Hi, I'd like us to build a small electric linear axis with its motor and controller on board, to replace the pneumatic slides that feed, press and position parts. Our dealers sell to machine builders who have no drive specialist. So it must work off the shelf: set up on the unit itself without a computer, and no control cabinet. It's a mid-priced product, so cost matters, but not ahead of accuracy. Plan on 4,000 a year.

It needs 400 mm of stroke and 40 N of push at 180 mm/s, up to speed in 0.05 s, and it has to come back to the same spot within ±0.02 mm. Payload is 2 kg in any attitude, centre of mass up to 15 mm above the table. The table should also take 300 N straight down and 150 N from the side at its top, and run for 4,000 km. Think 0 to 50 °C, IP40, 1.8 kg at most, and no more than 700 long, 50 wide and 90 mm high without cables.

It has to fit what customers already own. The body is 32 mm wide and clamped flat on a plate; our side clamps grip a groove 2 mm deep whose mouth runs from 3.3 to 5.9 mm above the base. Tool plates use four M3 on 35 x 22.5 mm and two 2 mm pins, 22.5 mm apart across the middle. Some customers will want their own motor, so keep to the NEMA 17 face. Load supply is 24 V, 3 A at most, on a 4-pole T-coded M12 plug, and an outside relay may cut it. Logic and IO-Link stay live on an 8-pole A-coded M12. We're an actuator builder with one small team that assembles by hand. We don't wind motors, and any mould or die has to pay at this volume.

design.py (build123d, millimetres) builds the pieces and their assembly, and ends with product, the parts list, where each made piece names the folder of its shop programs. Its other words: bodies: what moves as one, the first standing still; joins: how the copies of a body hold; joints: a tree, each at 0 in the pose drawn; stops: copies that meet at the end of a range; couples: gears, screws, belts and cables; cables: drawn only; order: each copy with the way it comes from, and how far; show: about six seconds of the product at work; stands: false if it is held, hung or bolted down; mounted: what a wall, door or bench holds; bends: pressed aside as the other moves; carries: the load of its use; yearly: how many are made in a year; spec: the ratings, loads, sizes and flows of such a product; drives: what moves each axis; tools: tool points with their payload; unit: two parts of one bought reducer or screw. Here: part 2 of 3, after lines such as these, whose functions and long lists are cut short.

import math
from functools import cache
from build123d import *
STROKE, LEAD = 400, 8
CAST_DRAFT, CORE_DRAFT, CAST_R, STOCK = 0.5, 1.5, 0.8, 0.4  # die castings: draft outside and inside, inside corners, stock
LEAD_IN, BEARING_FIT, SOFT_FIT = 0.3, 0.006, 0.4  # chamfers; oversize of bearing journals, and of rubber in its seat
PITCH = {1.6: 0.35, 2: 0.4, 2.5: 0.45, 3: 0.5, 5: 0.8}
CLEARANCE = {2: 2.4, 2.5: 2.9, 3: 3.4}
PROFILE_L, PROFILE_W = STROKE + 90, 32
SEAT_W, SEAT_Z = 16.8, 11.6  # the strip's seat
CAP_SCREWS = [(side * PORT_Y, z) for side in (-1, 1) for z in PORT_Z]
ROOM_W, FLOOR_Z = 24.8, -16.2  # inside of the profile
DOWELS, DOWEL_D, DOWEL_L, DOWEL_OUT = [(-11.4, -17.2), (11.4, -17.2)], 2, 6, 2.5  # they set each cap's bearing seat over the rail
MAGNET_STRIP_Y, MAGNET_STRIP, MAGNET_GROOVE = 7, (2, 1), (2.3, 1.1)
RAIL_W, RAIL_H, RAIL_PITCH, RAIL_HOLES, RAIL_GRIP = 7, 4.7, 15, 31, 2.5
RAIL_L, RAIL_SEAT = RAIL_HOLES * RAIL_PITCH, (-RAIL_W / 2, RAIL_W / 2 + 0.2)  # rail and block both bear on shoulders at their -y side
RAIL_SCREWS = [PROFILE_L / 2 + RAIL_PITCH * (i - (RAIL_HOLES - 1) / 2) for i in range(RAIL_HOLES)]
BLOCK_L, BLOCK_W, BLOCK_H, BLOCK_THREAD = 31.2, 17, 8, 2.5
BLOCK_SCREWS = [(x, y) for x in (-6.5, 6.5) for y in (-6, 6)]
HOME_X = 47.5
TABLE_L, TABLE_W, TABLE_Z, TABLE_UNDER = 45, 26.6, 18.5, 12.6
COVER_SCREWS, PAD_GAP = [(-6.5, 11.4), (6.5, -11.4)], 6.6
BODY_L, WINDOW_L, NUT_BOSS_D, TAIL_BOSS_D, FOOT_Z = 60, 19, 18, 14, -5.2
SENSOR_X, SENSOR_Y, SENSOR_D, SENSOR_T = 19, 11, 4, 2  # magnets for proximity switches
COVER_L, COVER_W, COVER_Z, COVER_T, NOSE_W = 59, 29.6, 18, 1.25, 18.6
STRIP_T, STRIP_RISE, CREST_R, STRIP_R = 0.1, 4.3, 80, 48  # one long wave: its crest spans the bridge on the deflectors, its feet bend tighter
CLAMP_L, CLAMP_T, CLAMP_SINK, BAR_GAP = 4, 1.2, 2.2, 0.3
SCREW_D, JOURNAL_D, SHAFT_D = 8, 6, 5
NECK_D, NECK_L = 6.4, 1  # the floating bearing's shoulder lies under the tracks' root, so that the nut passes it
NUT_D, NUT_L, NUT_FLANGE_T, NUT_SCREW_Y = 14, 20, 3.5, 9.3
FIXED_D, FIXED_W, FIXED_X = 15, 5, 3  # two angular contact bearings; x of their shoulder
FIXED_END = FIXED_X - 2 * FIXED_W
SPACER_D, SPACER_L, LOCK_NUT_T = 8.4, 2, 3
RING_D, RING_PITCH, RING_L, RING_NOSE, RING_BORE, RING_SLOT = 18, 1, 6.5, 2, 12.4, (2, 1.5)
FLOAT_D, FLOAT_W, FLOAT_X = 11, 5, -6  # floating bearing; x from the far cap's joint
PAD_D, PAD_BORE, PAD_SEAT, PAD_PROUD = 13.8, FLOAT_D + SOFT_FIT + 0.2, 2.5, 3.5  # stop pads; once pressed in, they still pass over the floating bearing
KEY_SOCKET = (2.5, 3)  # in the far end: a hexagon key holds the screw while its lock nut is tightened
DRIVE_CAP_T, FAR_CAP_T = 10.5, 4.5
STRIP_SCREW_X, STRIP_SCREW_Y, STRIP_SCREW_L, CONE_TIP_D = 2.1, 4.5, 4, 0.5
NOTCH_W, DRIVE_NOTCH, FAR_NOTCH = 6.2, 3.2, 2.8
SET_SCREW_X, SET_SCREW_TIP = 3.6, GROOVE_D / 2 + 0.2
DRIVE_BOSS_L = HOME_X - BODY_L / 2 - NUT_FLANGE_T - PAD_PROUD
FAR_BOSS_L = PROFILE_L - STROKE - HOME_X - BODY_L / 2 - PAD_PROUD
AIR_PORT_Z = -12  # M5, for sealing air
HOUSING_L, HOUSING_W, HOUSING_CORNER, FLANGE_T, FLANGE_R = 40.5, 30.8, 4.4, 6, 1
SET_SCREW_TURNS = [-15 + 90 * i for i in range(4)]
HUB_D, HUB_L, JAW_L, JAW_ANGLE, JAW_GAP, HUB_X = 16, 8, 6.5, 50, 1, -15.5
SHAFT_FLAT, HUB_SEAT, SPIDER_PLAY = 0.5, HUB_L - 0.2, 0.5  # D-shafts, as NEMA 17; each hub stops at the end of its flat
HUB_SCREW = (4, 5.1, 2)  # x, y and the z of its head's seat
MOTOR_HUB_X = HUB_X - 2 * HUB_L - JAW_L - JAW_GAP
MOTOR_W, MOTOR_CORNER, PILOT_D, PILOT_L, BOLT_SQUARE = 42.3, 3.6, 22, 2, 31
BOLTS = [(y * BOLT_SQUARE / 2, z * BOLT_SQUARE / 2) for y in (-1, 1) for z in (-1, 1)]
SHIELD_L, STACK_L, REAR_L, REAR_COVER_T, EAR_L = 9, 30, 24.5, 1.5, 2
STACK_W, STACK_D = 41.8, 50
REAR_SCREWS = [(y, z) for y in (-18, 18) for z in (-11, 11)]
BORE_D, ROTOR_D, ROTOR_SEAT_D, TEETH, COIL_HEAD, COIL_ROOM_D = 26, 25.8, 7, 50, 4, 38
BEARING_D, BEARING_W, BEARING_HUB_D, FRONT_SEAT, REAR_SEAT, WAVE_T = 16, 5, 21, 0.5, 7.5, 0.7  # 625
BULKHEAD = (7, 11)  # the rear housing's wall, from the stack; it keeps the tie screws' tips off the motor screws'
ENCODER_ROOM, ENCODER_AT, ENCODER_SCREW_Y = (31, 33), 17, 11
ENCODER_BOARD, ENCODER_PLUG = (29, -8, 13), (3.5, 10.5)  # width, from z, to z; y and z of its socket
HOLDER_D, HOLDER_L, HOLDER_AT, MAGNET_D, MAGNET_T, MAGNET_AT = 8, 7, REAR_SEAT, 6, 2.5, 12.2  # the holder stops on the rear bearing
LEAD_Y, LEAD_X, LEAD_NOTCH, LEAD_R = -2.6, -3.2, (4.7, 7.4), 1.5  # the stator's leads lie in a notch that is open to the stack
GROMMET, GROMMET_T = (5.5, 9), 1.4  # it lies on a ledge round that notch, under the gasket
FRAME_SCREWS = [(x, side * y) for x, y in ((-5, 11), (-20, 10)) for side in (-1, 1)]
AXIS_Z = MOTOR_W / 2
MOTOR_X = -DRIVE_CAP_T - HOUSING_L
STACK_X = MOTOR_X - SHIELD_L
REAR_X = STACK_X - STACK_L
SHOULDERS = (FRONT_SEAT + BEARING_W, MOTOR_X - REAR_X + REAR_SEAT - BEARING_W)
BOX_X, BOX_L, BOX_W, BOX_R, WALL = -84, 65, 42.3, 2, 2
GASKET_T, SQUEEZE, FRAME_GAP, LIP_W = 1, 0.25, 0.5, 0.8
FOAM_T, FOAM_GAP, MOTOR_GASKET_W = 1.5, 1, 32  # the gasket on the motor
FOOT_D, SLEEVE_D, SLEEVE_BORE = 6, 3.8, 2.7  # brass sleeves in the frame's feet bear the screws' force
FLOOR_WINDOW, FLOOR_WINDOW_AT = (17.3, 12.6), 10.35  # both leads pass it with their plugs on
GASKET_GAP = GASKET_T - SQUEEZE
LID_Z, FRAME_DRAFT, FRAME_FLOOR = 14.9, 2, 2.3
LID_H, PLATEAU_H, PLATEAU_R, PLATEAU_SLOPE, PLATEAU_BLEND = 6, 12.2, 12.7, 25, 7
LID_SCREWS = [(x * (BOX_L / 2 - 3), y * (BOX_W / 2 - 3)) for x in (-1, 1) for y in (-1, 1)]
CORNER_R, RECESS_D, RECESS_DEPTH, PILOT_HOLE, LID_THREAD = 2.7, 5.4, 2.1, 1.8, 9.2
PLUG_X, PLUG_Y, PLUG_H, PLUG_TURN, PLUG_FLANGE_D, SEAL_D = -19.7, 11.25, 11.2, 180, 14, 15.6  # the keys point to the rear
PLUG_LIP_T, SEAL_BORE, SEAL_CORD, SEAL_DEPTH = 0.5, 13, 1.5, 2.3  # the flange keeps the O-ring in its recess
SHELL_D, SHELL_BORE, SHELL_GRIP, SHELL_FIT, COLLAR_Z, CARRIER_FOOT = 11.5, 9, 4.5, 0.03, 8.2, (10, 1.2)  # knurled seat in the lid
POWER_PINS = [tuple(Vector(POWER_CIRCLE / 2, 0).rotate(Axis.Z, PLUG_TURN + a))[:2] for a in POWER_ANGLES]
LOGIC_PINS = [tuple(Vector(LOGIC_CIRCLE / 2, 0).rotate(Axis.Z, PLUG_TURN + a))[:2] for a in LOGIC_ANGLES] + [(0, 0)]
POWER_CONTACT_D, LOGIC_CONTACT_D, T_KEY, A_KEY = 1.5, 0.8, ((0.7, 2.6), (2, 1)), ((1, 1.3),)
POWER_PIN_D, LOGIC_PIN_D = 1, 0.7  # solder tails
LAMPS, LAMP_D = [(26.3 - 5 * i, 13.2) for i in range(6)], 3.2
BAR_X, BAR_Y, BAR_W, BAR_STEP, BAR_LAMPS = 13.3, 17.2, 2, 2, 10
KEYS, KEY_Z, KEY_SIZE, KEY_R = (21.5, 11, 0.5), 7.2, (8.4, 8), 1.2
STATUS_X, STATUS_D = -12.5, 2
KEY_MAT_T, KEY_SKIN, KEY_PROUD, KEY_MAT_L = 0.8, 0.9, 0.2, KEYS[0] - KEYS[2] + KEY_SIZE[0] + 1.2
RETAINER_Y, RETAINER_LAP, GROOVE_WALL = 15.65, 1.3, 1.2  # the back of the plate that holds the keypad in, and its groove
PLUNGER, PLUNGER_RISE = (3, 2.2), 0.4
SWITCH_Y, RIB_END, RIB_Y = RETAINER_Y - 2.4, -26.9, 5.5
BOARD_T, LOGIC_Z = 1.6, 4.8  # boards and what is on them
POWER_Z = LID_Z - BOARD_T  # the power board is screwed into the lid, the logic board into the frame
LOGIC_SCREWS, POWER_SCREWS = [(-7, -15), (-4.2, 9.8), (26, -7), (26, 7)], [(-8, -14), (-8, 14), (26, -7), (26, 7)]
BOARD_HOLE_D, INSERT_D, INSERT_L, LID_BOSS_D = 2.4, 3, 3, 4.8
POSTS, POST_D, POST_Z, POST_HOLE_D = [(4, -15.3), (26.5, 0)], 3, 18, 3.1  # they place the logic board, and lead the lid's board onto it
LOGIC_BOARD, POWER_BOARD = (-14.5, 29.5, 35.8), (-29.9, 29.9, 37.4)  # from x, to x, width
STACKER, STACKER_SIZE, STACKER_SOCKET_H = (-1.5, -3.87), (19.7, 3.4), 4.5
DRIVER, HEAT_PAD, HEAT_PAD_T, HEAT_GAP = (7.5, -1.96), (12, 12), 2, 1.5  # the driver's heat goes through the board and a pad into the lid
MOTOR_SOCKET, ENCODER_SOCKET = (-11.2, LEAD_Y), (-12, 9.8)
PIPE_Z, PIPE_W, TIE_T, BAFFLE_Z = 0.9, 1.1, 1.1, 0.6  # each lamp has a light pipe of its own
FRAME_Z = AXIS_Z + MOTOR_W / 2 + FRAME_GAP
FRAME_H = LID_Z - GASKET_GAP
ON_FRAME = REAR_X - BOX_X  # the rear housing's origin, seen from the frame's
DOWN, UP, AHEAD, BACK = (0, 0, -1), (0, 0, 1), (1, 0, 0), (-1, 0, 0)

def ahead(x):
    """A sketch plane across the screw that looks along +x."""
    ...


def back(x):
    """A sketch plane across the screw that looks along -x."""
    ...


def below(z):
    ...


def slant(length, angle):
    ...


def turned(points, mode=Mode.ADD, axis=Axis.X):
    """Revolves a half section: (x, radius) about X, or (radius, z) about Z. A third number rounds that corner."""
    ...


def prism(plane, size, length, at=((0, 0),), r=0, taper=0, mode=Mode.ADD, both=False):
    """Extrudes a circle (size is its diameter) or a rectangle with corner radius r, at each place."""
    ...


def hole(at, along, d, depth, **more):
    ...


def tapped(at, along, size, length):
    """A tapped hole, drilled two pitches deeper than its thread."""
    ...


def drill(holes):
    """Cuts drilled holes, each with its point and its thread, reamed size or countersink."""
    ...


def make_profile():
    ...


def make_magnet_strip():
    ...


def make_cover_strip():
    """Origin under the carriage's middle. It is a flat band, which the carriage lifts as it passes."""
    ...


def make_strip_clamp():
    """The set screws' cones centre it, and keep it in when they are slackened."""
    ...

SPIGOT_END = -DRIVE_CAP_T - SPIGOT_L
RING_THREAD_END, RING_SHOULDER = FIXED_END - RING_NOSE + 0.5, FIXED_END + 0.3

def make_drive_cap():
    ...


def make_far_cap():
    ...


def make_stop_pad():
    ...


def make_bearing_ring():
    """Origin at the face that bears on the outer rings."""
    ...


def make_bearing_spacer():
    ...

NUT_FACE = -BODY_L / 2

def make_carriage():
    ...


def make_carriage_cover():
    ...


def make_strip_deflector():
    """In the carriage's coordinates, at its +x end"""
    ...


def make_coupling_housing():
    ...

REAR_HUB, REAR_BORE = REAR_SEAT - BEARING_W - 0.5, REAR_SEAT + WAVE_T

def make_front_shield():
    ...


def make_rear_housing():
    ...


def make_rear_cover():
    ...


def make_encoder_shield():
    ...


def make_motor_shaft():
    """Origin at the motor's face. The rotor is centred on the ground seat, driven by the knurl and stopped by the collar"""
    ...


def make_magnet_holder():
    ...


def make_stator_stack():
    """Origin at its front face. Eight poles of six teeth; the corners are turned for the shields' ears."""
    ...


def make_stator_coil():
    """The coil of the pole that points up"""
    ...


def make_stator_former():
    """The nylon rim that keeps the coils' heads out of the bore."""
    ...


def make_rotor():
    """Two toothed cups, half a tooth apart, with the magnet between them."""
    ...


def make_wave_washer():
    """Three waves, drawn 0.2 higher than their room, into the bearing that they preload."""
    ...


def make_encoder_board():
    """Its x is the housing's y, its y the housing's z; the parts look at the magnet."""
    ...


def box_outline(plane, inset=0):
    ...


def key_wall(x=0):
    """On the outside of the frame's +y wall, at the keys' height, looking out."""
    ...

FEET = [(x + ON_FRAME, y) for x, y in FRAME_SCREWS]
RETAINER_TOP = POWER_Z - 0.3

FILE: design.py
def make_controller_frame():
    """Origin at the middle of its underside."""
    floor, left = Plane.XY.offset(FRAME_FLOOR), KEYS[1] - KEY_MAT_L / 2
    with BuildPart() as frame:
        extrude(box_outline(below(LID_Z)), LID_Z, taper=FRAME_DRAFT)
        extrude(box_outline(below(LID_Z), LIP_W), GASKET_GAP, mode=Mode.SUBTRACT)  # the lid seats on this lip, which sets the gasket's squeeze
        with BuildPart(mode=Mode.SUBTRACT):
            extrude(box_outline(below(LID_Z), WALL), LID_Z - FRAME_FLOOR, taper=FRAME_DRAFT)
            prism(Plane.XY, 2 * CORNER_R + 0.3, FRAME_H, LID_SCREWS, taper=0.6, mode=Mode.SUBTRACT)
        prism(floor, 2 * INSERT_D - 0.2, LOGIC_Z - FRAME_FLOOR, LOGIC_SCREWS, taper=1)
        with BuildPart(mode=Mode.PRIVATE) as post:
            tip = POST_D / 2 - slant(POST_Z - FRAME_FLOOR, 0.6)
            turned([(0, FRAME_FLOOR), (POST_D / 2, FRAME_FLOOR), (tip, POST_Z - 0.8), (tip - 0.6, POST_Z), (0, POST_Z)], axis=Axis.Z)
        with Locations(*POSTS):
            add(post.part)
        prism(floor, (4.4, 1.4), POWER_Z - FRAME_FLOOR, [(RIB_END - 2.2, y) for y in (-RIB_Y, RIB_Y)], taper=0.6)  # ribs that bear the plugs' push
        face, rear, wall = RETAINER_Y - 0.05, RETAINER_Y - 0.05 - GROOVE_WALL, BOX_W / 2 - 1.5
        with BuildSketch(floor) as groove:  # ribs behind both ends and the foot of the keypad's retainer
            Polygon((left + RETAINER_LAP, rear), (left + RETAINER_LAP, face), (left - 0.2, face), (left - 0.2, wall),
                    (left - 0.2 - GROOVE_WALL, wall), (left - 0.2 - GROOVE_WALL, rear), align=None)
            mirror(about=ahead(KEYS[1]))
        extrude(groove.sketch, RETAINER_TOP - FRAME_FLOOR, taper=0.6)
        prism(floor, (KEY_MAT_L, GROOVE_WALL), 1.8, [(KEYS[1], (face + rear) / 2)], taper=0.6)
        prism(below(0), (1.4, 24), FRAME_GAP + (MOTOR_W - STACK_W) / 2, [(20.5, 0)], taper=2)  # rests on the stack
        prism(Plane.XY, (REAR_L + 0.4, MOTOR_GASKET_W + 0.4), FOAM_GAP - FRAME_GAP, [(ON_FRAME - REAR_L / 2, 0)], r=2, mode=Mode.SUBTRACT)  # the gasket's seat
        prism(below(FRAME_H), PILOT_HOLE + 0.05, LID_THREAD, LID_SCREWS, taper=0.6, mode=Mode.SUBTRACT)
        prism(Plane.XY.offset(LOGIC_Z), INSERT_D, -INSERT_L, LOGIC_SCREWS, mode=Mode.SUBTRACT)
        prism(Plane.XY, 2.9, FRAME_H - LID_THREAD, LID_SCREWS, taper=1, mode=Mode.SUBTRACT)
        prism(Plane.XY.offset(-FRAME_GAP), FOOT_D, FOAM_GAP, FEET)
        prism(Plane.XY, SLEEVE_D - 0.04, FRAME_FLOOR, FEET, both=True, mode=Mode.SUBTRACT)
        prism(Plane.XY, FLOOR_WINDOW, FRAME_FLOOR, [(ON_FRAME - FLOOR_WINDOW_AT, 0)], r=2, mode=Mode.SUBTRACT)
        mid_wall = Plane(key_wall().offset(-WALL / 2).origin, x_dir=AHEAD, z_dir=(0, 1, 0))
        prism(mid_wall, KEY_SIZE, WALL / 2 + 0.3, [(x, 0) for x in KEYS], r=KEY_R, both=True, mode=Mode.SUBTRACT)
        prism(mid_wall, STATUS_D + 0.25, WALL / 2 + 0.3, [(STATUS_X, 0)], both=True, mode=Mode.SUBTRACT)
    return frame.part


def make_keypad():
    """Three hollow keys on a mat; origin on the inside of the wall. Each key's skin carries a plunger through the retainer to its switch."""
    keys = [(x - KEYS[1], 0) for x in KEYS]
    with BuildPart() as keypad:
        prism(below(0), (KEY_MAT_L, KEY_SIZE[1] + 1.4), KEY_MAT_T, r=1)
        prism(Plane.XY, (KEY_SIZE[0] + SOFT_FIT, KEY_SIZE[1] + SOFT_FIT), WALL + KEY_PROUD, keys, r=KEY_R)
        chamfer(keypad.edges().group_by(Axis.Z)[-1], LEAD_IN)
        deep = KEY_MAT_T + WALL + KEY_PROUD - KEY_SKIN
        prism(Plane.XY.offset(-KEY_MAT_T), (KEY_SIZE[0] - 2, KEY_SIZE[1] - 2), deep, keys, r=0.8, taper=2, mode=Mode.SUBTRACT)
        reach = key_wall().offset(-WALL).origin.Y - RETAINER_Y
        prism(below(deep - KEY_MAT_T), PLUNGER, deep - KEY_MAT_T + reach, [(x, PLUNGER_RISE) for x, _ in keys], r=0.6, taper=1)
    return keypad.part


def make_key_retainer():
    """A wedge-shaped comb that slides down behind the keypad's mat, over the plungers; in the frame's coordinates"""
    high, slot_top = RETAINER_TOP - FRAME_FLOOR, KEY_Z + PLUNGER_RISE + PLUNGER[1] / 2 + 0.6
    face = Plane.XZ.offset(-RETAINER_Y)
    with BuildPart() as retainer:
        prism(face, (KEY_MAT_L, high), -4, [(KEYS[1], FRAME_FLOOR + high / 2)], r=0.6)
        prism(face, (PLUNGER[0] + 1.2, 2 * slot_top), -4, [(x, 0) for x in KEYS], r=1, mode=Mode.SUBTRACT)
        split(bisect_by=key_wall().offset(-WALL - KEY_MAT_T), keep=Keep.BOTTOM)
        chamfer(retainer.edges().filter_by(Axis.X).group_by(Axis.Z)[0].group_by(Axis.Y)[-1], 0.5)
    return retainer.part


def make_status_lens():
    with BuildPart() as lens:
        prism(below(0), (STATUS_D + 2, 2.4), 1, [(0, 0.6)], r=0.8)  # a flange that clears the board
        prism(Plane.XY, STATUS_D, WALL)
    return lens.part


def lid_top(inset):
    """All that lies under the lid's top: the flat, the plateau under the plugs and the blend between them."""
    r = PLATEAU_R - inset
    with BuildPart() as top:
        prism(Plane.XY, (3 * BOX_L, 2 * BOX_W), LID_H - inset)
        prism(Plane.XY.offset(LID_H - inset), (40, 2 * (PLUG_Y + r)), PLATEAU_H - LID_H, [(PLUG_X + r - 20, 0)], r=r, taper=PLATEAU_SLOPE)
        fillet(top.faces().filter_by(Plane.XY).sort_by(Axis.Z)[1].inner_wires()[0].edges(), PLATEAU_BLEND)
        fillet(top.edges().group_by(Axis.Z)[-1], 1.4)
    return top.part


PLUGS = [(PLUG_X, -PLUG_Y), (PLUG_X, PLUG_Y)]
LID_SEATS = [(x, y, (PLATEAU_H if x < 0 else LID_H) - RECESS_DEPTH) for x, y in LID_SCREWS]
SEAL_Z = PLATEAU_H - SEAL_DEPTH
LID_HOLES = [*(hole(seat, DOWN, 2.4, seat[2] + 0.5) for seat in LID_SEATS), *(tapped((x, y, 0), UP, 2, 4.1) for x, y in POWER_SCREWS),
             *(hole((x, y, SEAL_Z), DOWN, SHELL_D - 0.3, SHELL_GRIP + 1, ream=SHELL_D, countersink=SHELL_D + 2 * LEAD_IN) for x, y in PLUGS)]
BAR_PLACES = [BAR_STEP * (i - (BAR_LAMPS - 1) / 2) for i in range(BAR_LAMPS)]
BAR_SIZE = (BAR_STEP * BAR_LAMPS, BAR_W)


@cache
def lid_casting():
    """Origin at the middle of its rim."""
    with BuildPart() as lid:
        extrude(box_outline(Plane.XY), PLATEAU_H + 1, taper=CORE_DRAFT)
        add(lid_top(0), mode=Mode.INTERSECT)
        rim = [e for e in lid.edges() if min(v.Z for v in e.vertices()) > 1 and any(
            abs(f.normal_at().Z) < 0.1 for f in lid.faces() if any(e.is_same(k) for k in f.edges()))]
        fillet(rim, 0.6)
        with BuildPart(mode=Mode.SUBTRACT):
            extrude(box_outline(Plane.XY, WALL), PLATEAU_H, taper=CORE_DRAFT)
            add(lid_top(WALL), mode=Mode.INTERSECT)
            prism(below(PLATEAU_H), 2 * CORNER_R + 0.9, PLATEAU_H, LID_SCREWS, taper=2, mode=Mode.SUBTRACT)
            prism(below(PLATEAU_H), SEAL_D + 2.6, PLATEAU_H - COLLAR_Z, PLUGS, taper=3, mode=Mode.SUBTRACT)
            prism(below(COLLAR_Z), SEAL_D + 0.8, COLLAR_Z - SEAL_Z + SHELL_GRIP, PLUGS, taper=3, mode=Mode.SUBTRACT)
            prism(Plane.XY, LID_BOSS_D, PLATEAU_H, POWER_SCREWS, taper=-2, mode=Mode.SUBTRACT)
            prism(Plane.XY.offset(HEAT_GAP), HEAT_PAD, LID_H, [DRIVER], r=1, taper=-10, mode=Mode.SUBTRACT)
        for x, y, z in LID_SEATS:  # recesses, open to the corners
            prism(Plane.XY.offset(z), RECESS_D, 4, [(x, y)], taper=-2, mode=Mode.SUBTRACT)
            prism(Plane.XY.offset(z), (6, 6), 4, [(x + math.copysign(1.4, x), y + math.copysign(1.4, y))], taper=-2, mode=Mode.SUBTRACT)
        prism(below(SEAL_Z), SHELL_D - 2 * STOCK, SHELL_GRIP, PLUGS, taper=CORE_DRAFT, mode=Mode.SUBTRACT)
        prism(below(PLATEAU_H), SEAL_D, SEAL_DEPTH, PLUGS, mode=Mode.SUBTRACT)
        prism(Plane.XY.offset(LID_H - WALL), LAMP_D, WALL, LAMPS, mode=Mode.SUBTRACT)
        prism(Plane.XY.offset(LID_H - WALL), BAR_SIZE, WALL, [(BAR_X, BAR_Y)], r=0.6, mode=Mode.SUBTRACT)
    return lid.part


def make_lid():
    with BuildPart() as lid:
        add(lid_casting())
        drill(LID_HOLES)
    return lid.part


PIPE_L = LID_H - WALL - PIPE_Z  # from the lid's ceiling down to the lamps
BAFFLE_L = BAR_SIZE[0] + 3.4


def make_light_guide():
    """Six pipes for the menu's lamps, tied by a thin spine at their side. In the lid's plan; origin on the lid's ceiling."""
    first, last = LAMPS[0], LAMPS[-1]
    with BuildPart() as guide:
        prism(Plane.XY, LAMP_D - 0.3, WALL, LAMPS)
        prism(Plane.XY.offset(-PIPE_L), LAMP_D - 1, PIPE_L, LAMPS, taper=-6)
        prism(Plane.XY, (first[0] - last[0] + 2, 1.4), -TIE_T, [((first[0] + last[0]) / 2, first[1] - LAMP_D / 2)])
    return guide.part


def make_bar_guide():
    """Ten pipes under a thin face with the bar's ticks; two lugs stop it. Origin on the lid's ceiling, at the bar's middle."""
    with BuildPart() as guide:
        with BuildSketch(Plane.XZ):
            with Locations((0, WALL - TIE_T / 2)):
                Rectangle(BAR_SIZE[0] - 0.6, TIE_T)
            with Locations(*[(x, -PIPE_L) for x in BAR_PLACES]):
                Rectangle(PIPE_W, PIPE_L + WALL, align=(Align.CENTER, Align.MIN))
            with Locations(*[(side * BAR_SIZE[0] / 2, -TIE_T / 2) for side in (-1, 1)]):
                Rectangle(BAR_STEP, TIE_T)
            with Locations(*[(x + BAR_STEP / 2, WALL) for x in BAR_PLACES[:-1]]):
                Rectangle(0.3, 0.3, mode=Mode.SUBTRACT)
        extrude(amount=BAR_W / 2 - 0.15, both=True)
    return guide.part


def make_light_baffle():
    """A black cell for each of the bar's lamps. It stands on the board, under the bar guide's lugs; origin on the board"""
    top = LID_H - WALL - TIE_T
    with BuildPart() as baffle:
        prism(Plane.XY, (BAFFLE_L, BAR_W + 1.4), top, r=0.5)
        prism(Plane.XY, (BAR_SIZE[0] + 1, 2 * BAR_W + 1), BAFFLE_Z, mode=Mode.SUBTRACT)
        prism(Plane.XY, (PIPE_W + 0.2, BAR_W - 0.05), top, [(x, 0) for x in BAR_PLACES], mode=Mode.SUBTRACT)
    return baffle.part


def make_lid_gasket():
    with BuildPart() as gasket:
        with BuildSketch():
            add(box_outline(Plane.XY, LIP_W + 0.1))
            with BuildSketch(mode=Mode.SUBTRACT):
                add(box_outline(Plane.XY, WALL))
                with Locations(*LID_SCREWS):
                    Circle(CORNER_R, mode=Mode.SUBTRACT)
            with Locations(*LID_SCREWS):
                Circle(1.2, mode=Mode.SUBTRACT)
        extrude(amount=GASKET_T)
    return gasket.part


def make_motor_gasket():
    with BuildPart() as gasket:
        prism(Plane.XY, (REAR_L, MOTOR_GASKET_W), FOAM_T, [(-REAR_L / 2, 0)], r=2)
        prism(Plane.XY, FLOOR_WINDOW, FOAM_T, [(-FLOOR_WINDOW_AT, 0)], r=2, mode=Mode.SUBTRACT)
        prism(Plane.XY, FOOT_D + 0.2, FOAM_T, FRAME_SCREWS, mode=Mode.SUBTRACT)
    return gasket.part


def board_outline(size):
    """In the frame's plan, with its corners cut to pass the lid's screw bosses."""
    start, end, width = size
    with BuildSketch() as outline:
        with Locations(((start + end) / 2, 0)):
            Rectangle(end - start, width)
        chamfer(outline.vertices().filter_by(lambda v: abs(v.X) > BOX_L / 2 - 4), width / 2 - 12.7)
        with Locations(*POSTS):
            Circle(POST_HOLE_D / 2, mode=Mode.SUBTRACT)
    return outline.sketch


PLUG_HOLES = [(PLUG_X + x, side * PLUG_Y + y, d + 0.25) for side, pins, d in ((-1, POWER_PINS, POWER_PIN_D), (1, LOGIC_PINS, LOGIC_PIN_D)) for x, y in pins]


def make_logic_board():
    """Its key side is cut back for the retainer and its ribs."""
    edge, notch, inner = RETAINER_Y - 0.35, RETAINER_Y - GROOVE_WALL - 0.35, KEY_MAT_L / 2 - RETAINER_LAP - 0.3
    left = KEYS[1] - KEY_MAT_L / 2 - GROOVE_WALL - 0.5
    with BuildPart() as board:
        with BuildSketch() as outline:
            add(board_outline(LOGIC_BOARD))
            Polygon((left, notch), (KEYS[1] - inner, notch), (KEYS[1] - inner, edge), (KEYS[1] + inner, edge), (KEYS[1] + inner, notch),
                    (BOX_L, notch), (BOX_L, BOX_W), (left, BOX_W), align=None, mode=Mode.SUBTRACT)
            fillet(outline.vertices().filter_by(lambda v: abs(v.Y - notch) < 1e-6 and v.X < KEYS[1] + inner + 0.1), 0.6)
        extrude(amount=BOARD_T)
        prism(Plane.XY, BOARD_HOLE_D, BOARD_T, LOGIC_SCREWS, mode=Mode.SUBTRACT)
    return board.part


def make_power_board():
    with BuildPart() as board:
        extrude(board_outline(POWER_BOARD), BOARD_T)
        prism(Plane.XY, BOARD_HOLE_D, BOARD_T, POWER_SCREWS, mode=Mode.SUBTRACT)
        for x, y, d in PLUG_HOLES:
            prism(Plane.XY, d, BOARD_T, [(x, y)], mode=Mode.SUBTRACT)
    return board.part


# ---------------------------------------------------------------- bought parts

def make_plug_shell():
    """The M12 x 1 shell of a two-part plug; origin on the board. Its knurled seat in the lid takes the coupling nut's torque and the cable's pull."""
    seat, bore, lip, tip = (SHELL_D + SHELL_FIT) / 2, SHELL_BORE / 2, PLATEAU_H - PLUG_LIP_T, PLATEAU_H + PLUG_H
    foot, flange = SEAL_Z - SHELL_GRIP, PLUG_FLANGE_D / 2
    thread = [p for i in range(8) for p in ((5.5, PLATEAU_H + 0.6 + i), (6, PLATEAU_H + 1.1 + i))]
    with BuildPart() as shell:
        turned([(bore, foot + 0.5), (bore + 0.5, foot), (seat - LEAD_IN, foot), (seat, foot + 0.8), (seat, SEAL_Z), (SEAL_BORE / 2, SEAL_Z), (SEAL_BORE / 2, lip),
                (flange, lip), (flange, PLATEAU_H - 0.2), (flange - 0.2, PLATEAU_H), (5.5, PLATEAU_H), *thread,
                (5.4, PLATEAU_H + 8.7), (5.4, tip - 0.4), (5, tip), (bore, tip)], axis=Axis.Z)
        prism(Plane.XY.offset(PLATEAU_H).rotated((0, 0, PLUG_TURN)), (1.6, 0.9), -0.3, [(flange, 0)], mode=Mode.SUBTRACT)  # marks the key
    return shell.part


def m12_carrier(pins, contact_d, tail_d, key):
    """The plug's black contact carrier, with its pins; origin on the board. key: the ribs of its coding, each as depth and width"""
    r, floor, tip, (foot_d, foot_h) = SHELL_BORE / 2 - 0.05, PLATEAU_H + PLUG_H - 8, PLATEAU_H + PLUG_H - 0.1, CARRIER_FOOT
    with BuildPart() as carrier:
        turned([(0, 0), (foot_d / 2, 0), (foot_d / 2, foot_h), (r, foot_h), (r, tip - 0.3), (r - 0.15, tip), (4.1, tip), (4.1, floor), (0, floor)], axis=Axis.Z)
        for deep, wide in key:
            prism(Plane.XY.offset(floor).rotated((0, 0, PLUG_TURN)), (deep, wide), 7, [(4.2 - deep / 2, 0)])
        prism(Plane.XY.offset(floor), contact_d, 6, pins)
        prism(Plane.XY, tail_d, -BOARD_T - 1, pins)
    return carrier.part


def block(length, width, height, z=0):
    with BuildPart() as part:
        prism(Plane.XY.offset(z), (length, width), height)
    return part.part


def socket(length, width, height, mouth):
    """A connector's shell on z = 0; mouth: the length, width and depth of its opening."""
    with BuildPart() as shell:
        prism(Plane.XY, (length, width), height)
        prism(below(height), mouth[:2], mouth[2], mode=Mode.SUBTRACT)
        prism(below(height), (1.2, width / 2), mouth[2], [(0, width / 4)], mode=Mode.SUBTRACT)
    return shell.part


def keyed_plug(height, mouth, width, proud):
    """What goes into that shell, with its key."""
    with BuildPart() as plug:
        prism(Plane.XY.offset(height - mouth[2]), (mouth[0] + 0.03, mouth[1] - 0.04), mouth[2] + proud)
        prism(Plane.XY.offset(height - mouth[2]), (1.1, width / 2), mouth[2] + proud, [(0, -width / 4)])
    return plug.part


def make_lead_grommet():
    """It comes on the stator's leads, and fills their notch; origin on the stack's face, in the rear housing's top."""
    with BuildPart() as grommet:
        prism(Plane.XY, (2 * GROMMET[0], GROMMET[1] + SOFT_FIT), -GROMMET_T, r=LEAD_R)
        split(bisect_by=back(0))
        prism(Plane.XY, (1.3, 6.6), -GROMMET_T, [(LEAD_X, 0)], r=0.6, mode=Mode.SUBTRACT)
    return grommet.part


def make_dowel():
    """ISO 2338"""
    with BuildPart() as dowel:
        prism(Plane.XY, DOWEL_D, DOWEL_L)
        chamfer(dowel.edges().filter_by(GeomType.CIRCLE), 0.2)
    return dowel.part


def tube(outer, inner, length):
    with BuildPart() as part:
        prism(Plane.XY, outer, length)
        prism(Plane.XY, inner, length, mode=Mode.SUBTRACT)
    return part.part


def make_insert():
    """M2 heat-set insert; origin at its top."""
    with BuildPart() as insert:
        prism(below(0), INSERT_D, INSERT_L)
        prism(below(0), 2, INSERT_L, mode=Mode.SUBTRACT)
    return insert.part


def disc_magnet(d, thick):
    with BuildPart() as magnet:
        prism(Plane.XY, d, thick)
        chamfer(magnet.edges().filter_by(GeomType.CIRCLE), 0.2)
    return magnet.part


def make_o_ring():
    with BuildPart() as ring:
        Torus((SEAL_BORE + SEAL_CORD) / 2, SEAL_CORD / 2)
    return ring.part


def inner_ring(bore, outer, width):
    """A bearing's inner ring with its raceway."""
    with BuildPart() as ring:
        turned([(bore / 2, 0), (outer / 2, 0), (outer / 2, width / 2 - 0.9), (outer / 2 - 0.4, width / 2 - 0.4), (outer / 2 - 0.4, width / 2 + 0.4),
                (outer / 2, width / 2 + 0.9), (outer / 2, width), (bore / 2, width)], axis=Axis.Z)
    return ring.part


def outer_ring(outer, inner, width):
    """A bearing's outer ring with its balls and its shields, which stand back from the faces."""
    r, land, middle = inner / 2 + 0.03, inner / 2 + 0.5 * (outer - inner) / 2, width / 2
    with BuildPart() as ring:
        turned([(outer / 2, 0), (outer / 2, width), (land, width), (land, width - 0.3), (r, width - 0.3), (r, middle + 0.9), (r - 0.4, middle + 0.4),
                (r - 0.4, middle - 0.4), (r, middle - 0.9), (r, 0.3), (land, 0.3), (land, 0)], axis=Axis.Z)
    return ring.part


def make_rail():
    """Origin under its middle."""
    with BuildPart() as rail:
        with BuildSketch(Plane.YZ):
            Rectangle(RAIL_W, RAIL_H, align=(Align.CENTER, Align.MIN))
            with Locations((-RAIL_W / 2 - 0.3, 3.3), (RAIL_W / 2 + 0.3, 3.3)):
                Circle(0.8, mode=Mode.SUBTRACT)
        extrude(amount=RAIL_L / 2, both=True)
        with Locations(*[(x - PROFILE_L / 2, 0, RAIL_H) for x in RAIL_SCREWS]):
            CounterBoreHole(CLEARANCE[2] / 2, 2.1, RAIL_H - RAIL_GRIP)
    return rail.part


def make_guide_block():
    """Origin under the rail. Its end caps return the balls."""
    with BuildPart() as guide:
        prism(ahead(0), (BLOCK_W, BLOCK_H - 1.5), 10.9, [(0, (BLOCK_H + 1.5) / 2)], both=True)
        prism(ahead(0), (BLOCK_W - 0.4, BLOCK_H - 1.8), BLOCK_L / 2, [(0, (BLOCK_H + 1.2) / 2)], both=True)
        with BuildSketch(Plane.YZ):
            Rectangle(RAIL_W + 0.06, 2 * RAIL_H + 0.3)
            with Locations((-RAIL_W / 2 - 0.3, 3.3), (RAIL_W / 2 + 0.3, 3.3)):
                Circle(0.78, mode=Mode.SUBTRACT)
        extrude(amount=BLOCK_L, both=True, mode=Mode.SUBTRACT)
        prism(below(BLOCK_H), 2, BLOCK_THREAD, BLOCK_SCREWS, mode=Mode.SUBTRACT)
    return guide.part

def make_ball_screw():
    """Origin at the drive cap's joint. Two ball tracks, right-handed; they run out at the far end, where the nut is wound on."""
    shoulder, start = PROFILE_L + FLOAT_X, HUB_X - HUB_SEAT
    last = shoulder - NECK_L
    turns = int((last - FIXED_X) // LEAD) - 1
    first = last - turns * LEAD
    r, journal, shaft = SCREW_D / 2, JOURNAL_D / 2, SHAFT_D / 2
    with BuildSketch(Plane.YZ) as section:
        Circle(r)
        with PolarLocations(r + 0.9, 2):
            Circle(1.6, mode=Mode.SUBTRACT)
    turn = Solid.extrude_linear_with_rotation(section.sketch.face(), (0, 0, 0), (LEAD, 0, 0), 360)
    with BuildPart() as ends:
        turned([(start, 0), (start, shaft - LEAD_IN), (start + LEAD_IN, shaft), (HUB_X, shaft), (HUB_X, journal - LEAD_IN), (HUB_X + LEAD_IN, journal), (FIXED_X, journal),
                (FIXED_X, r), (first, r), (first, 0)])
        turned([(last, 0), (last, NECK_D / 2), (shoulder, NECK_D / 2), (shoulder, shaft + BEARING_FIT / 2), (shoulder + FLOAT_W, shaft + BEARING_FIT / 2),
                (shoulder + FLOAT_W + 0.5, shaft - LEAD_IN), (shoulder + FLOAT_W + 0.5, 0)])
        prism(ahead(start), (SHAFT_D, 2 * SHAFT_FLAT), HUB_SEAT, [(0, shaft)], mode=Mode.SUBTRACT)
        hex_socket(back(shoulder + FLOAT_W + 0.5), *KEY_SOCKET)
    return ends.part.fuse(*[Pos(first + i * LEAD) * turn for i in range(turns)], glue=True)


def make_ball_nut():
    """Origin at the flange's seat. The end caps that return the balls are its two ends."""
    with BuildPart() as nut:
        r = NUT_D / 2 - 0.01
        turned([(0, 0), (0, r), (NUT_L - 3, r), (NUT_L - 3, r - 0.2), (NUT_L - 0.5, r - 0.2), (NUT_L, r - 0.7), (NUT_L, 0)])
        with BuildSketch(back(0)):
            Circle(NUT_SCREW_Y + 2.5)
            Rectangle(30, NUT_D, mode=Mode.INTERSECT)
            with Locations((-NUT_SCREW_Y, 0), (NUT_SCREW_Y, 0)):
                Circle(1.35, mode=Mode.SUBTRACT)
        extrude(amount=NUT_FLANGE_T)
        prism(ahead(-NUT_FLANGE_T), SCREW_D + 0.1, NUT_L + NUT_FLANGE_T, mode=Mode.SUBTRACT)
    return nut.part


def jaws(plane, turn):
    with BuildSketch(plane) as pair:
        with PolarLocations(0, 2, turn):
            Polygon((0, 0), (HUB_D, -slant(HUB_D, JAW_ANGLE / 2)), (HUB_D, slant(HUB_D, JAW_ANGLE / 2)), align=None)
        Circle(4.2, mode=Mode.SUBTRACT)
    return pair.sketch


def make_coupling_hub():
    """Origin at its back; the jaws point along +x, and their bevels find the spider's gaps. One screw draws its slit shut on the D-bore."""
    x, y, seat = HUB_SCREW
    with BuildPart() as hub:
        extrude(jaws(ahead(HUB_L), 90), JAW_L)
        prism(ahead(0), HUB_D, HUB_L + JAW_L, mode=Mode.INTERSECT)
        chamfer(hub.edges().filter_by(GeomType.LINE).group_by(Axis.X)[-1], 1)
        prism(ahead(0), HUB_D, HUB_L)
        with BuildPart(mode=Mode.SUBTRACT):
            prism(ahead(0), SHAFT_D, HUB_L)
            split(bisect_by=below(SHAFT_D / 2 - SHAFT_FLAT))
        prism(ahead(0), (HUB_D, 0.6), HUB_L, [(3, 0)], mode=Mode.SUBTRACT)
        prism(Plane.XY.offset(seat), 4, HUB_D, [(x, y)], mode=Mode.SUBTRACT)
        prism(Plane.XY, 2.2, seat, [(x, y)], mode=Mode.SUBTRACT)
        prism(Plane.XY.offset(-HUB_D), 2, HUB_D, [(x, y)], mode=Mode.SUBTRACT)
    return hub.part


def make_spider():
    with BuildPart() as spider:
        prism(ahead(0), HUB_D - 0.2, JAW_L + JAW_GAP - SPIDER_PLAY)
        for turn in (0, 90):
            extrude(jaws(ahead(0), turn), JAW_L + JAW_GAP, mode=Mode.SUBTRACT)
    return spider.part


def hex_socket(face, across, depth):
    with BuildSketch(face) as key:
        RegularPolygon(across / 2, 6, major_radius=False)
    extrude(key.sketch, depth, mode=Mode.SUBTRACT)


def cross_recess(top, span, depth):
    for size in ((span, span / 4), (span / 4, span)):
        prism(below(top), size, depth, mode=Mode.SUBTRACT)


def shank(d, length):
    return [(0, -length), (0.38 * d, -length), (d / 2, 0.12 * d - length)]


def cap_screw(d, length):
    """ISO 4762"""
    head, key = {2: (3.8, 1.5), 2.5: (4.5, 2), 3: (5.5, 2.5)}[d]
    with BuildPart() as screw:
        turned([*shank(d, length), (d / 2, 0), (head / 2, 0), (head / 2, 0.9 * d), (head / 2 - 0.08 * d, d), (0, d)], axis=Axis.Z)
        hex_socket(below(d), key, 0.55 * d)
    return screw.part


def set_screw(d, length, tip_d=0):
    """ISO 4026; with tip_d, the cone point of ISO 4027."""
    tip = [(0, -length), (tip_d / 2, -length), (d / 2, (d - tip_d) / 2 - length)] if tip_d else shank(d, length)
    with BuildPart() as screw:
        turned([*tip, (d / 2, 0), (0, 0)], axis=Axis.Z)
        hex_socket(below(0), {2.5: 1.3, 3: 1.5, 5: 2.5}[d], 0.39 * length)
    return screw.part


def pan_screw(d, length, head, high, point=0):
    """ISO 7045; with a point, a thread-forming screw."""
    tip = [(0, -length), (0.2, -length), (d / 2, point - length)] if point else shank(d, length)
    with BuildPart() as screw:
        turned([*tip, (d / 2, 0), (head / 2, 0), (head / 2, 0.5 * high), (0.42 * head, 0.8 * high), (0.3 * head, high), (0, high)], axis=Axis.Z)
        cross_recess(high, head / 2, 0.6 * high)
    return screw.part


def countersunk_screw(d, length, head):
    """ISO 7046"""
    with BuildPart() as screw:
        turned([*shank(d, length), (d / 2, -0.1 - (head - d) / 2), (head / 2, -0.1), (head / 2, 0), (0, 0)], axis=Axis.Z)
        cross_recess(0, head / 2, 0.4 * d)
    return screw.part


def make_lock_nut():
    with BuildPart() as nut:
        with BuildSketch():
            RegularPolygon(5, 6, major_radius=False)
        extrude(amount=LOCK_NUT_T)
        turned([(JOURNAL_D / 2, 0), (5, 0), (5.8, 0.65), (5.8, LOCK_NUT_T - 0.65), (5, LOCK_NUT_T), (JOURNAL_D / 2, LOCK_NUT_T)], Mode.INTERSECT, Axis.Z)
    return nut.part


# ---------------------------------------------------------------- places

def on_axis(x, y=0, z=0):
    return Pos(x, y, AXIS_Z + z)


def facing(way):
    """Turns a part's z to that direction."""
    return Plane((0, 0, 0), z_dir=way).location


CARRIAGE = on_axis(HOME_X)
DRIVE_END, FAR_END = on_axis(0), on_axis(PROFILE_L) * Rot(0, 0, 180)
REAR = on_axis(REAR_X)
FRAME = Pos(BOX_X, 0, FRAME_Z)
LID = FRAME * Pos(0, 0, LID_Z)
ON_LOGIC, UNDER_POWER, ON_POWER = (FRAME * Pos(0, 0, z) for z in (LOGIC_Z + BOARD_T, POWER_Z, POWER_Z + BOARD_T))
ON_ENCODER = REAR * Plane.YZ.offset(-ENCODER_AT).location
HUBS = [on_axis(HUB_X) * Rot(0, 0, 180), on_axis(MOTOR_HUB_X) * Rot(90, 0, 0)]
PH_SOCKET, PH_MOUTH = (13.9, 5.5, 6), (11.8, 4.3, 5)  # JST PH, 5 poles, side entry
SH_SOCKET, SH_MOUTH = (8, 2.9, 4.2), (7, 2, 3)  # JST SH, 6 poles, side entry
MOTOR_LEAD_END, LOGIC_LEAD_END = (ON_LOGIC * Pos(x + size[2] / 2, y, size[1] / 2) * Rot(0, 0, 90) * Rot(-90, 0, 0)
                                  for (x, y), size in ((MOTOR_SOCKET, PH_SOCKET), (ENCODER_SOCKET, SH_SOCKET)))
ENCODER_LEAD_ENDS = [ON_ENCODER * Pos(ENCODER_PLUG[0], ENCODER_PLUG[1] - SH_SOCKET[2] / 2, SH_SOCKET[1] / 2) * Rot(-90, 0, 0), LOGIC_LEAD_END]
ON_STACKER, STACKER_MOUTH = ON_LOGIC * Pos(*STACKER) * Rot(0, 0, 90), (STACKER_SIZE[0] - 1, 1.8, 3)
STRIP_SCREW_Z = SEAT_Z + STRIP_T + CLAMP_T - (CLAMP_SINK - CONE_TIP_D) / 2 + STRIP_SCREW_L

if __name__ == "__main__":
    magnet_strip, strip_clamp, stop_pad, deflector = make_magnet_strip(), make_strip_clamp(), make_stop_pad(), make_strip_deflector()
    coil, former, hub, o_ring, plug_shell, dowel = make_stator_coil(), make_stator_former(), make_coupling_hub(), make_o_ring(), make_plug_shell(), make_dowel()
    m2x5, m2x6, m25x8, m25x12, m3x10 = cap_screw(2, 5), cap_screw(2, 6), cap_screw(2.5, 8), cap_screw(2.5, 12), cap_screw(3, 10)
    strip_screw, spigot_screw = set_screw(2.5, STRIP_SCREW_L, CONE_TIP_D), set_screw(3, 4)
    tie_screw, pan_m2x5, frame_screw = pan_screw(3, 45, 5.6, 2.4), pan_screw(2, 5, 4, 1.6), pan_screw(2.5, 8, 5, 2.1)
    short_tapper, long_tapper = pan_screw(2.2, 13, 4.2, 1.8, 1.7), pan_screw(2.2, 19, 4.2, 1.8, 1.7)
    board_screw, board_insert = pan_screw(2, 4, 4, 1.6), make_insert()
    cover_screw, rear_screw = countersunk_screw(2, 5, 3.8), countersunk_screw(2.5, 6, 4.7)
    fixed_inner, fixed_outer = inner_ring(JOURNAL_D, 8.6, FIXED_W), outer_ring(FIXED_D, 8.6, FIXED_W)
    motor_inner, motor_outer = inner_ring(SHAFT_D, 8.5, BEARING_W), outer_ring(BEARING_D, 8.5, BEARING_W)
    fixed_places = [on_axis(FIXED_X - FIXED_W * i) * facing(AHEAD) for i in (1, 2)]
    motor_places = [on_axis(MOTOR_X - SHOULDERS[0]) * facing(AHEAD), on_axis(MOTOR_X - SHOULDERS[1]) * facing(BACK)]
    float_place = on_axis(PROFILE_L + FLOAT_X) * facing(AHEAD)
    sensor_magnet, sleeve = disc_magnet(SENSOR_D, SENSOR_T), tube(SLEEVE_D, SLEEVE_BORE, FRAME_FLOOR + FRAME_GAP)
    encoder_socket, encoder_plug = socket(*SH_SOCKET, SH_MOUTH), keyed_plug(SH_SOCKET[2], SH_MOUTH, SH_SOCKET[1], 1)

    assembly = Compound(children=[
        DRIVE_END * make_profile(),  # Profile-1
        *[on_axis(0.5, y, SEAT_Z - MAGNET_GROOVE[1]) * magnet_strip for y in (-MAGNET_STRIP_Y, MAGNET_STRIP_Y)],  # Magnetic strip
        *[end * Pos(-DOWEL_OUT, y, z) * facing(AHEAD) * dowel for end in (DRIVE_END, FAR_END) for y, z in DOWELS],  # Cap dowel
        on_axis(PROFILE_L / 2, 0, FLOOR_Z) * make_rail(),  # Guide rail-1
        *[on_axis(x, 0, FLOOR_Z + RAIL_GRIP) * m2x6 for x in RAIL_SCREWS],  # Rail screw
        CARRIAGE * make_cover_strip(),  # Cover strip-1
        DRIVE_END * make_drive_cap(),  # Drive cap-1
        FAR_END * make_far_cap(),  # Far cap-1
        *[DRIVE_END * Pos(DRIVE_NOTCH - DRIVE_CAP_T, y, z) * facing(BACK) * m25x12 for y, z in CAP_SCREWS],  # Drive cap screw
        *[FAR_END * Pos(FAR_NOTCH - FAR_CAP_T, y, z) * facing(BACK) * m25x8 for y, z in CAP_SCREWS],  # Far cap screw
        FAR_END * Pos(-FAR_CAP_T, 0, AIR_PORT_Z) * facing(BACK) * set_screw(5, 5),  # Air port plug-1
        *[end * Pos(STRIP_SCREW_X, 0, SEAT_Z + STRIP_T) * strip_clamp for end in (DRIVE_END, FAR_END)],  # Strip clamp
        *[end * Pos(STRIP_SCREW_X, y, STRIP_SCREW_Z) * strip_screw for end in (DRIVE_END, FAR_END) for y in (-STRIP_SCREW_Y, STRIP_SCREW_Y)],  # Strip screw
        *[end * Pos(boss - PAD_SEAT) * stop_pad for end, boss in ((DRIVE_END, DRIVE_BOSS_L), (FAR_END, FAR_BOSS_L))],  # Stop pad

        CARRIAGE * make_carriage(),  # Carriage-1
        on_axis(HOME_X, 0, FLOOR_Z) * make_guide_block(),  # Guide block-1
        *[CARRIAGE * Pos(x, y, FOOT_Z) * m2x5 for x, y in BLOCK_SCREWS],  # Block screw
        CARRIAGE * Pos(NUT_FACE) * make_ball_nut(),  # Ball nut-1
        *[CARRIAGE * Pos(NUT_FACE - NUT_FLANGE_T, y) * facing(BACK) * m25x8 for y in (-NUT_SCREW_Y, NUT_SCREW_Y)],  # Nut screw
        *[CARRIAGE * Pos(SENSOR_X, side * (SENSOR_Y - SENSOR_T)) * facing((0, side, 0)) * sensor_magnet for side in (-1, 1)],  # Sensor magnet
        *[CARRIAGE * Rot(0, 0, turn) * deflector for turn in (0, 180)],  # Strip deflector
        CARRIAGE * make_carriage_cover(),  # Carriage cover-1
        *[CARRIAGE * Pos(x, y, COVER_Z) * cover_screw for x, y in COVER_SCREWS],  # Cover screw

        DRIVE_END * make_ball_screw(),  # Ball screw-1
        *[place * fixed_inner for place in fixed_places],  # Fixed bearing inner ring
        *[place * fixed_outer for place in fixed_places],  # Fixed bearing outer ring
        on_axis(FIXED_END - SPACER_L) * make_bearing_spacer(),  # Bearing spacer-1
        on_axis(FIXED_END - SPACER_L) * facing(BACK) * make_lock_nut(),  # Lock nut-1
        on_axis(FIXED_END) * make_bearing_ring(),  # Bearing ring-1
        float_place * inner_ring(SHAFT_D, 6.9, FLOAT_W),  # Floating bearing inner ring-1
        float_place * outer_ring(FLOAT_D, 6.9, FLOAT_W),  # Floating bearing outer ring-1
        *[place * hub for place in HUBS],  # Coupling hub
        *[place * Pos(*HUB_SCREW) * m2x6 for place in HUBS],  # Hub screw
        on_axis(MOTOR_HUB_X + HUB_L + SPIDER_PLAY / 2) * make_spider(),  # Spider-1
        on_axis(-DRIVE_CAP_T) * make_coupling_housing(),  # Coupling housing-1
        *[on_axis(-DRIVE_CAP_T - SET_SCREW_X) * Rot(turn, 0, 0) * Pos(0, 0, SET_SCREW_TIP + 4) * spigot_screw for turn in SET_SCREW_TURNS],  # Spigot screw
        *[on_axis(MOTOR_X + FLANGE_T, y, z) * facing(AHEAD) * m3x10 for y, z in BOLTS],  # Motor screw

        on_axis(MOTOR_X) * make_front_shield(),  # Front shield-1
        on_axis(STACK_X) * make_stator_stack(),  # Stator-1
        *[on_axis(STACK_X) * Rot(45 * i, 0, 0) * coil for i in range(8)],  # Stator coil
        *[on_axis(x) * former for x in (STACK_X, REAR_X - COIL_HEAD)],  # Coil former
        REAR * make_rear_housing(),  # Rear housing-1
        REAR * Pos(0, LEAD_Y, MOTOR_W / 2) * make_lead_grommet(),  # Lead grommet-1
        *[REAR * Pos(-BULKHEAD[1], y, z) * facing(BACK) * tie_screw for y, z in BOLTS],  # Tie screw
        on_axis(MOTOR_X) * Rot(90, 0, 0) * make_motor_shaft(),  # Motor shaft-1
        on_axis(STACK_X) * make_rotor(),  # Rotor-1
        *[place * motor_inner for place in motor_places],  # Motor bearing inner ring
        *[place * motor_outer for place in motor_places],  # Motor bearing outer ring
        REAR * Pos(-REAR_BORE) * make_wave_washer(),  # Wave washer-1
        REAR * Pos(-HOLDER_AT) * Rot(0, 0, 180) * make_magnet_holder(),  # Magnet holder-1
        REAR * Pos(-MAGNET_AT) * facing(BACK) * disc_magnet(MAGNET_D, MAGNET_T),  # Encoder magnet-1
        ON_ENCODER * Pos(0, 0, -BOARD_T) * make_encoder_board(),  # Encoder board-1
        *[REAR * Pos(-ENCODER_AT - BOARD_T, y) * facing(BACK) * pan_m2x5 for y in (-ENCODER_SCREW_Y, ENCODER_SCREW_Y)],  # Encoder screw
        REAR * Pos(-REAR_L) * facing(AHEAD) * make_encoder_shield(),  # Encoder shield-1
        REAR * back(-REAR_L).location * make_rear_cover(),  # Rear cover-1
        *[REAR * Pos(-REAR_L - REAR_COVER_T, y, z) * facing(BACK) * Rot(0, 0, 45) * rear_screw for y, z in REAR_SCREWS],  # Rear cover screw

        REAR * Pos(0, 0, (MOTOR_W + FOAM_GAP - FOAM_T) / 2) * make_motor_gasket(),  # Motor gasket-1
        FRAME * make_controller_frame(),  # Controller frame-1
        *[FRAME * Pos(x, y, -FRAME_GAP) * sleeve for x, y in FEET],  # Frame sleeve
        *[FRAME * Pos(x, y, FRAME_FLOOR) * frame_screw for x, y in FEET],  # Frame screw
        FRAME * key_wall(KEYS[1]).offset(-WALL).location * make_keypad(),  # Keypad-1
        FRAME * make_key_retainer(),  # Key retainer-1
        FRAME * key_wall(STATUS_X).offset(-WALL).location * make_status_lens(),  # Status lens-1
        *[FRAME * Pos(x, y, LOGIC_Z) * board_insert for x, y in LOGIC_SCREWS],  # Board insert
        FRAME * Pos(0, 0, LOGIC_Z) * make_logic_board(),  # Logic board-1
        *[ON_LOGIC * Pos(x, y) * board_screw for x, y in LOGIC_SCREWS],  # Board screw
        UNDER_POWER * make_power_board(),  # Power board-1
        *[UNDER_POWER * Pos(x, y) * facing(DOWN) * pan_m2x5 for x, y in POWER_SCREWS],  # Power board screw
        ON_STACKER * socket(*STACKER_SIZE, STACKER_SOCKET_H, STACKER_MOUTH),  # Stacking socket-1
        ON_STACKER * keyed_plug(STACKER_SOCKET_H, STACKER_MOUTH, STACKER_SIZE[1], POWER_Z - LOGIC_Z - BOARD_T - STACKER_SOCKET_H),  # Stacking header-1
        MOTOR_LEAD_END * socket(*PH_SOCKET, PH_MOUTH),  # Motor socket-1
        MOTOR_LEAD_END * keyed_plug(PH_SOCKET[2], PH_MOUTH, PH_SOCKET[1], 1.8),  # Motor plug-1
        *[end * encoder_socket for end in ENCODER_LEAD_ENDS],  # Encoder socket
        *[end * encoder_plug for end in ENCODER_LEAD_ENDS],  # Encoder plug
        ON_POWER * Pos(*DRIVER) * block(*HEAT_PAD, HEAT_PAD_T),  # Thermal pad-1
        ON_POWER * Pos(*PLUGS[0]) * m12_carrier(POWER_PINS, POWER_CONTACT_D, POWER_PIN_D, T_KEY),  # Power plug-1
        ON_POWER * Pos(*PLUGS[1]) * m12_carrier(LOGIC_PINS, LOGIC_CONTACT_D, LOGIC_PIN_D, A_KEY),  # Logic plug-1
        FRAME * Pos(0, 0, FRAME_H - SQUEEZE / 2) * make_lid_gasket(),  # Lid gasket-1
        LID * make_lid(),  # Lid-1
        LID * Pos(0, 0, LID_H - WALL) * make_light_guide(),  # Light guide-1
        LID * Pos(BAR_X, BAR_Y, LID_H - WALL) * make_bar_guide(),  # Bar guide-1
        LID * Pos(BAR_X, BAR_Y) * make_light_baffle(),  # Light baffle-1
        *[LID * Pos(x, y) * plug_shell for x, y in PLUGS],  # Plug shell
        *[LID * Pos(x, y, (SEAL_Z + PLATEAU_H - PLUG_LIP_T) / 2) * o_ring for x, y in PLUGS],  # Plug seal
        *[LID * Pos(*seat) * long_tapper for seat in LID_SEATS[:2]],  # Long lid screw
        *[LID * Pos(*seat) * short_tapper for seat in LID_SEATS[2:]],  # Short lid screw
    ])


def copies(name, count):
    return [f"{name}-{i + 1}" for i in range(count)]


def made(name, material, finish=None, **more):
    return {name: {"folder": name.lower().replace(" ", "_"), "material": material, **({"finish": finish} if finish else {}), **more}}


def bought(name, what, finish, grams, material="steel", **more):
    return {name: {"bought": what, "finish": finish, "material": material, "grams": grams, **more}}


def thread(male, d, start, end, pitch=None):
    return {"male": male, "d": d, "pitch": pitch or PITCH[d], "from": list(start), "to": list(end)}


def put(names, way=None, travel=None):
    return {"put": [names] if isinstance(names, str) else names, **({"from": list(way), "travel": travel} if way else {})}


def group(name, *steps):
    return {"group": name, "steps": list(steps)}


def bearing(name, i):
    return [f"{name} inner ring-{i}", f"{name} outer ring-{i}"]


def way_point(place, along=None):
    return ["frame", [round(v, 2) for v in place.position], *([list(along)] if along else [])]


def motor_wire(i, colour):
    """From the stator's rear head up through the grommet, back under the logic board, and round a loop that lets the plug be drawn."""
    x, y, pole, high = ON_FRAME + LEAD_X, LEAD_Y + 1.3 * (i - 2), LEAD_Y + 2 * (i - 2), LOGIC_Z + BOARD_T + PH_SOCKET[1] / 2
    low, bend, turn, end = 1.9, 3.7, -20.5, MOTOR_SOCKET[0] - PH_SOCKET[2] / 2 - 1.8
    points = [((x, y, -4), UP), ((x, y, -FRAME_GAP), UP), ((x - bend, y, bend - FRAME_GAP), BACK), ((turn, y, low), BACK),
              ((turn - bend, (y + pole) / 2, (low + high) / 2), UP), ((turn, pole, high), AHEAD), ((end, pole, high), AHEAD)]
    return {"d": 1.2, "finish": f"{colour} plastic", "through": [way_point(FRAME * Pos(at), along) for at, along in points]}


DIE_CAST, SILVER = "aluminium A380", "#c6c7c8 paint"
BALL_SCREW, GUIDE = "ball screw 8 x 8 with flange nut, ends machined", "miniature linear guide MR7ML, 1310 N at 100 km, rail 465"
STATOR = "wound stator for a 42 mm two-phase stepper motor, 24 V 1.8 A, class B, with an earth lead"
FIXED_BEARING = "angular contact ball bearing 719/6, 6 x 15 x 5"
POWER_PLUG, LOGIC_PLUG = "M12 plug insert for boards, T-coded, 4 poles, 63 V 12 A", "M12 plug insert for boards, A-coded, 8 poles, 30 V 2 A"
STATOR_PARTS = ["Stator-1", *copies("Stator coil", 8), *copies("Coil former", 2)]
DOWEL_COPIES = copies("Cap dowel", 4)
TOOL_POINT = [HOME_X, 0, AXIS_Z + TABLE_Z]

product = {
    "name": "Ball screw linear axis with integrated stepper drive, size 32, 400 mm stroke",
    "yearly": 4000,
    "pieces": {
        **made("Profile", "aluminium 6063-T6", "#cfd0d1 anodised aluminium"),
        **made("Cover strip", "stainless spring steel 301", "stainless steel", flexible=True),
        **made("Strip clamp", "stainless steel 304", "stainless steel"),
        **made("Drive cap", DIE_CAST, SILVER, threads=[thread(False, RING_D, (SPIGOT_END, 0, 0), (RING_THREAD_END, 0, 0), RING_PITCH)]),
        **made("Far cap", DIE_CAST, SILVER),
        **made("Stop pad", "TPU", "#2a2a2a plastic"),
        **made("Bearing ring", "free-cutting steel 11SMnPb30", "blackened steel", threads=[thread(True, RING_D, (-RING_NOSE, 0, 0), (-RING_L, 0, 0), RING_PITCH)]),
        **made("Bearing spacer", "stainless steel 303", "stainless steel"),
        **made("Carriage", DIE_CAST, "aluminium"),
        **made("Carriage cover", "acetal (POM)", "#d0d1d1 plastic"),
        **made("Strip deflector", "acetal (POM)", "white plastic"),
        **made("Coupling housing", DIE_CAST, SILVER),
        **made("Front shield", DIE_CAST, SILVER),
        **made("Rear housing", DIE_CAST, SILVER),
        **made("Rear cover", "aluminium 5052-H32", SILVER),
        **made("Motor shaft", "stainless steel 303", "stainless steel"),
        **made("Magnet holder", "brass C360", "brass"),
        **made("Encoder shield", "galvanised steel DX51D", "zinc steel"),
        **made("Encoder board", "FR4", "green plastic"),
        **made("Motor gasket", "foam", "black rubber"),
        **made("Controller frame", "PC-ABS V0", "#45413e plastic"),
        **made("Keypad", "silicone", "#2f8fd0 plastic"),
        **made("Key retainer", "PBT-GF30", "black plastic"),
        **made("Status lens", "PC", "#b9bcbf plastic"),
        **made("Logic board", "FR4", "green plastic"),
        **made("Power board", "FR4", "green plastic"),
        **made("Lid gasket", "rubber NBR", "#45413e rubber"),
        **made("Lid", DIE_CAST, SILVER),
        **made("Light guide", "PC", "#8f9396 plastic"),
        **made("Bar guide", "PC", "#8f9396 plastic"),
        **made("Light baffle", "PA6", "black plastic"),
        **bought("Magnetic strip", "flexible ferrite magnet strip 2 x 1", "#3a3634 plastic", 3.4, "ferrite"),
        **bought("Guide rail", GUIDE, "steel", 100),
        **bought("Guide block", GUIDE, "steel", 14, threads=[thread(False, 2, (x, y, BLOCK_H), (x, y, BLOCK_H - BLOCK_THREAD)) for x, y in BLOCK_SCREWS]),
        **bought("Ball screw", BALL_SCREW, "steel", 187, threads=[thread(True, JOURNAL_D, (HUB_X, 0, 0), (FIXED_END - 1, 0, 0), 0.5)]),
        **bought("Ball nut", BALL_SCREW, "steel", 22),
        **bought("Fixed bearing inner ring", FIXED_BEARING, "steel", 1.2),
        **bought("Fixed bearing outer ring", FIXED_BEARING, "steel", 2.7),
        **bought("Coupling hub", "jaw coupling clamp hub, 16 mm, D-bore 5", "aluminium", 4.3, "aluminium",
                 threads=[thread(False, 2, (*HUB_SCREW[:2], -0.3), (*HUB_SCREW[:2], -5))]),
        **bought("Spider", "jaw coupling spider, 16 mm, 92 Shore A", "#c0281e plastic", 1, "TPU"),
        **bought("Stator", STATOR, "#1e1e1e paint", 166),
        **bought("Stator coil", STATOR, "copper", 5.5, "copper"),
        **bought("Coil former", STATOR, "white plastic", 0.4, "PA6"),
        **bought("Rotor", "hybrid stepper rotor core, 50 teeth, 25.8 x 30, bore 7", "steel", 102),
        **bought("Wave washer", "wave washer 12.5 x 15.7 x 0.2 for bearing 625, free height 1.5", "blackened steel", 0.11, "spring steel", flexible=True),
        **bought("Lead grommet", "lead-out grommet 9 x 5.5 for five wires", "black rubber", 0.1, "TPE"),
        **bought("Cover screw", "ISO 7046 M2x5 countersunk screw, cross recess", "stainless steel", 0.15, "stainless steel 304", threads=[thread(True, 2, (0, 0, -1), (0, 0, -5))]),
        **bought("Rear cover screw", "ISO 7046 M2.5x6 countersunk screw, cross recess", "stainless steel", 0.3, "stainless steel 304", threads=[thread(True, 2.5, (0, 0, -1.2), (0, 0, -6))]),
        **bought("Tie screw", "motor tie screw M3 x 45, pan head, cross recess", "zinc steel", 2.6, threads=[thread(True, 3, (0, 0, -30), (0, 0, -45))]),
        **bought("Strip screw", "ISO 4027 M2.5x4 set screw, cone point", "blackened steel", 0.1, threads=[thread(True, 2.5, (0, 0, 0), (0, 0, 1 - STRIP_SCREW_L))]),
        **bought("Frame sleeve", "compression limiter 3.8 x 2.7 x 2.8, knurled", "brass", 0.13, "brass"),
        **bought("Stacking socket", "floating board stacking socket, 2 x 15 poles, 1.27 pitch, 1.5 A a pole, 0.5 float", "black plastic", 0.7, "PBT-GF30"),
        **bought("Stacking header", "board stacking header, 2 x 15 poles, 1.27 pitch, 1.5 A a pole", "black plastic", 0.6, "PBT-GF30"),
        **bought("Motor socket", "JST PH socket, 5 poles, 2 A, side entry", "white plastic", 0.5, "PA6"),
        **bought("Motor plug", "JST PH plug, 5 poles, 2 A", "#e8e2cf plastic", 0.3, "PA6"),
        **bought("Encoder socket", "JST SH socket, 6 poles, side entry", "white plastic", 0.15, "PA6"),
        **bought("Encoder plug", "JST SH plug, 6 poles", "#e8e2cf plastic", 0.1, "PA6"),
        **bought("Thermal pad", "self-adhesive soft thermal pad 12 x 12 x 2, 3 W/mK", "#7fa6c9 rubber", 0.7, "silicone"),
        **bought("Plug shell", "M12 x 1 press-in shell for a plug insert, knurled", "nickel", 7, "brass"),
        **bought("Power plug", POWER_PLUG, "black plastic", 2.5, "PA6"),
        **bought("Logic plug", LOGIC_PLUG, "black plastic", 2.2, "PA6"),
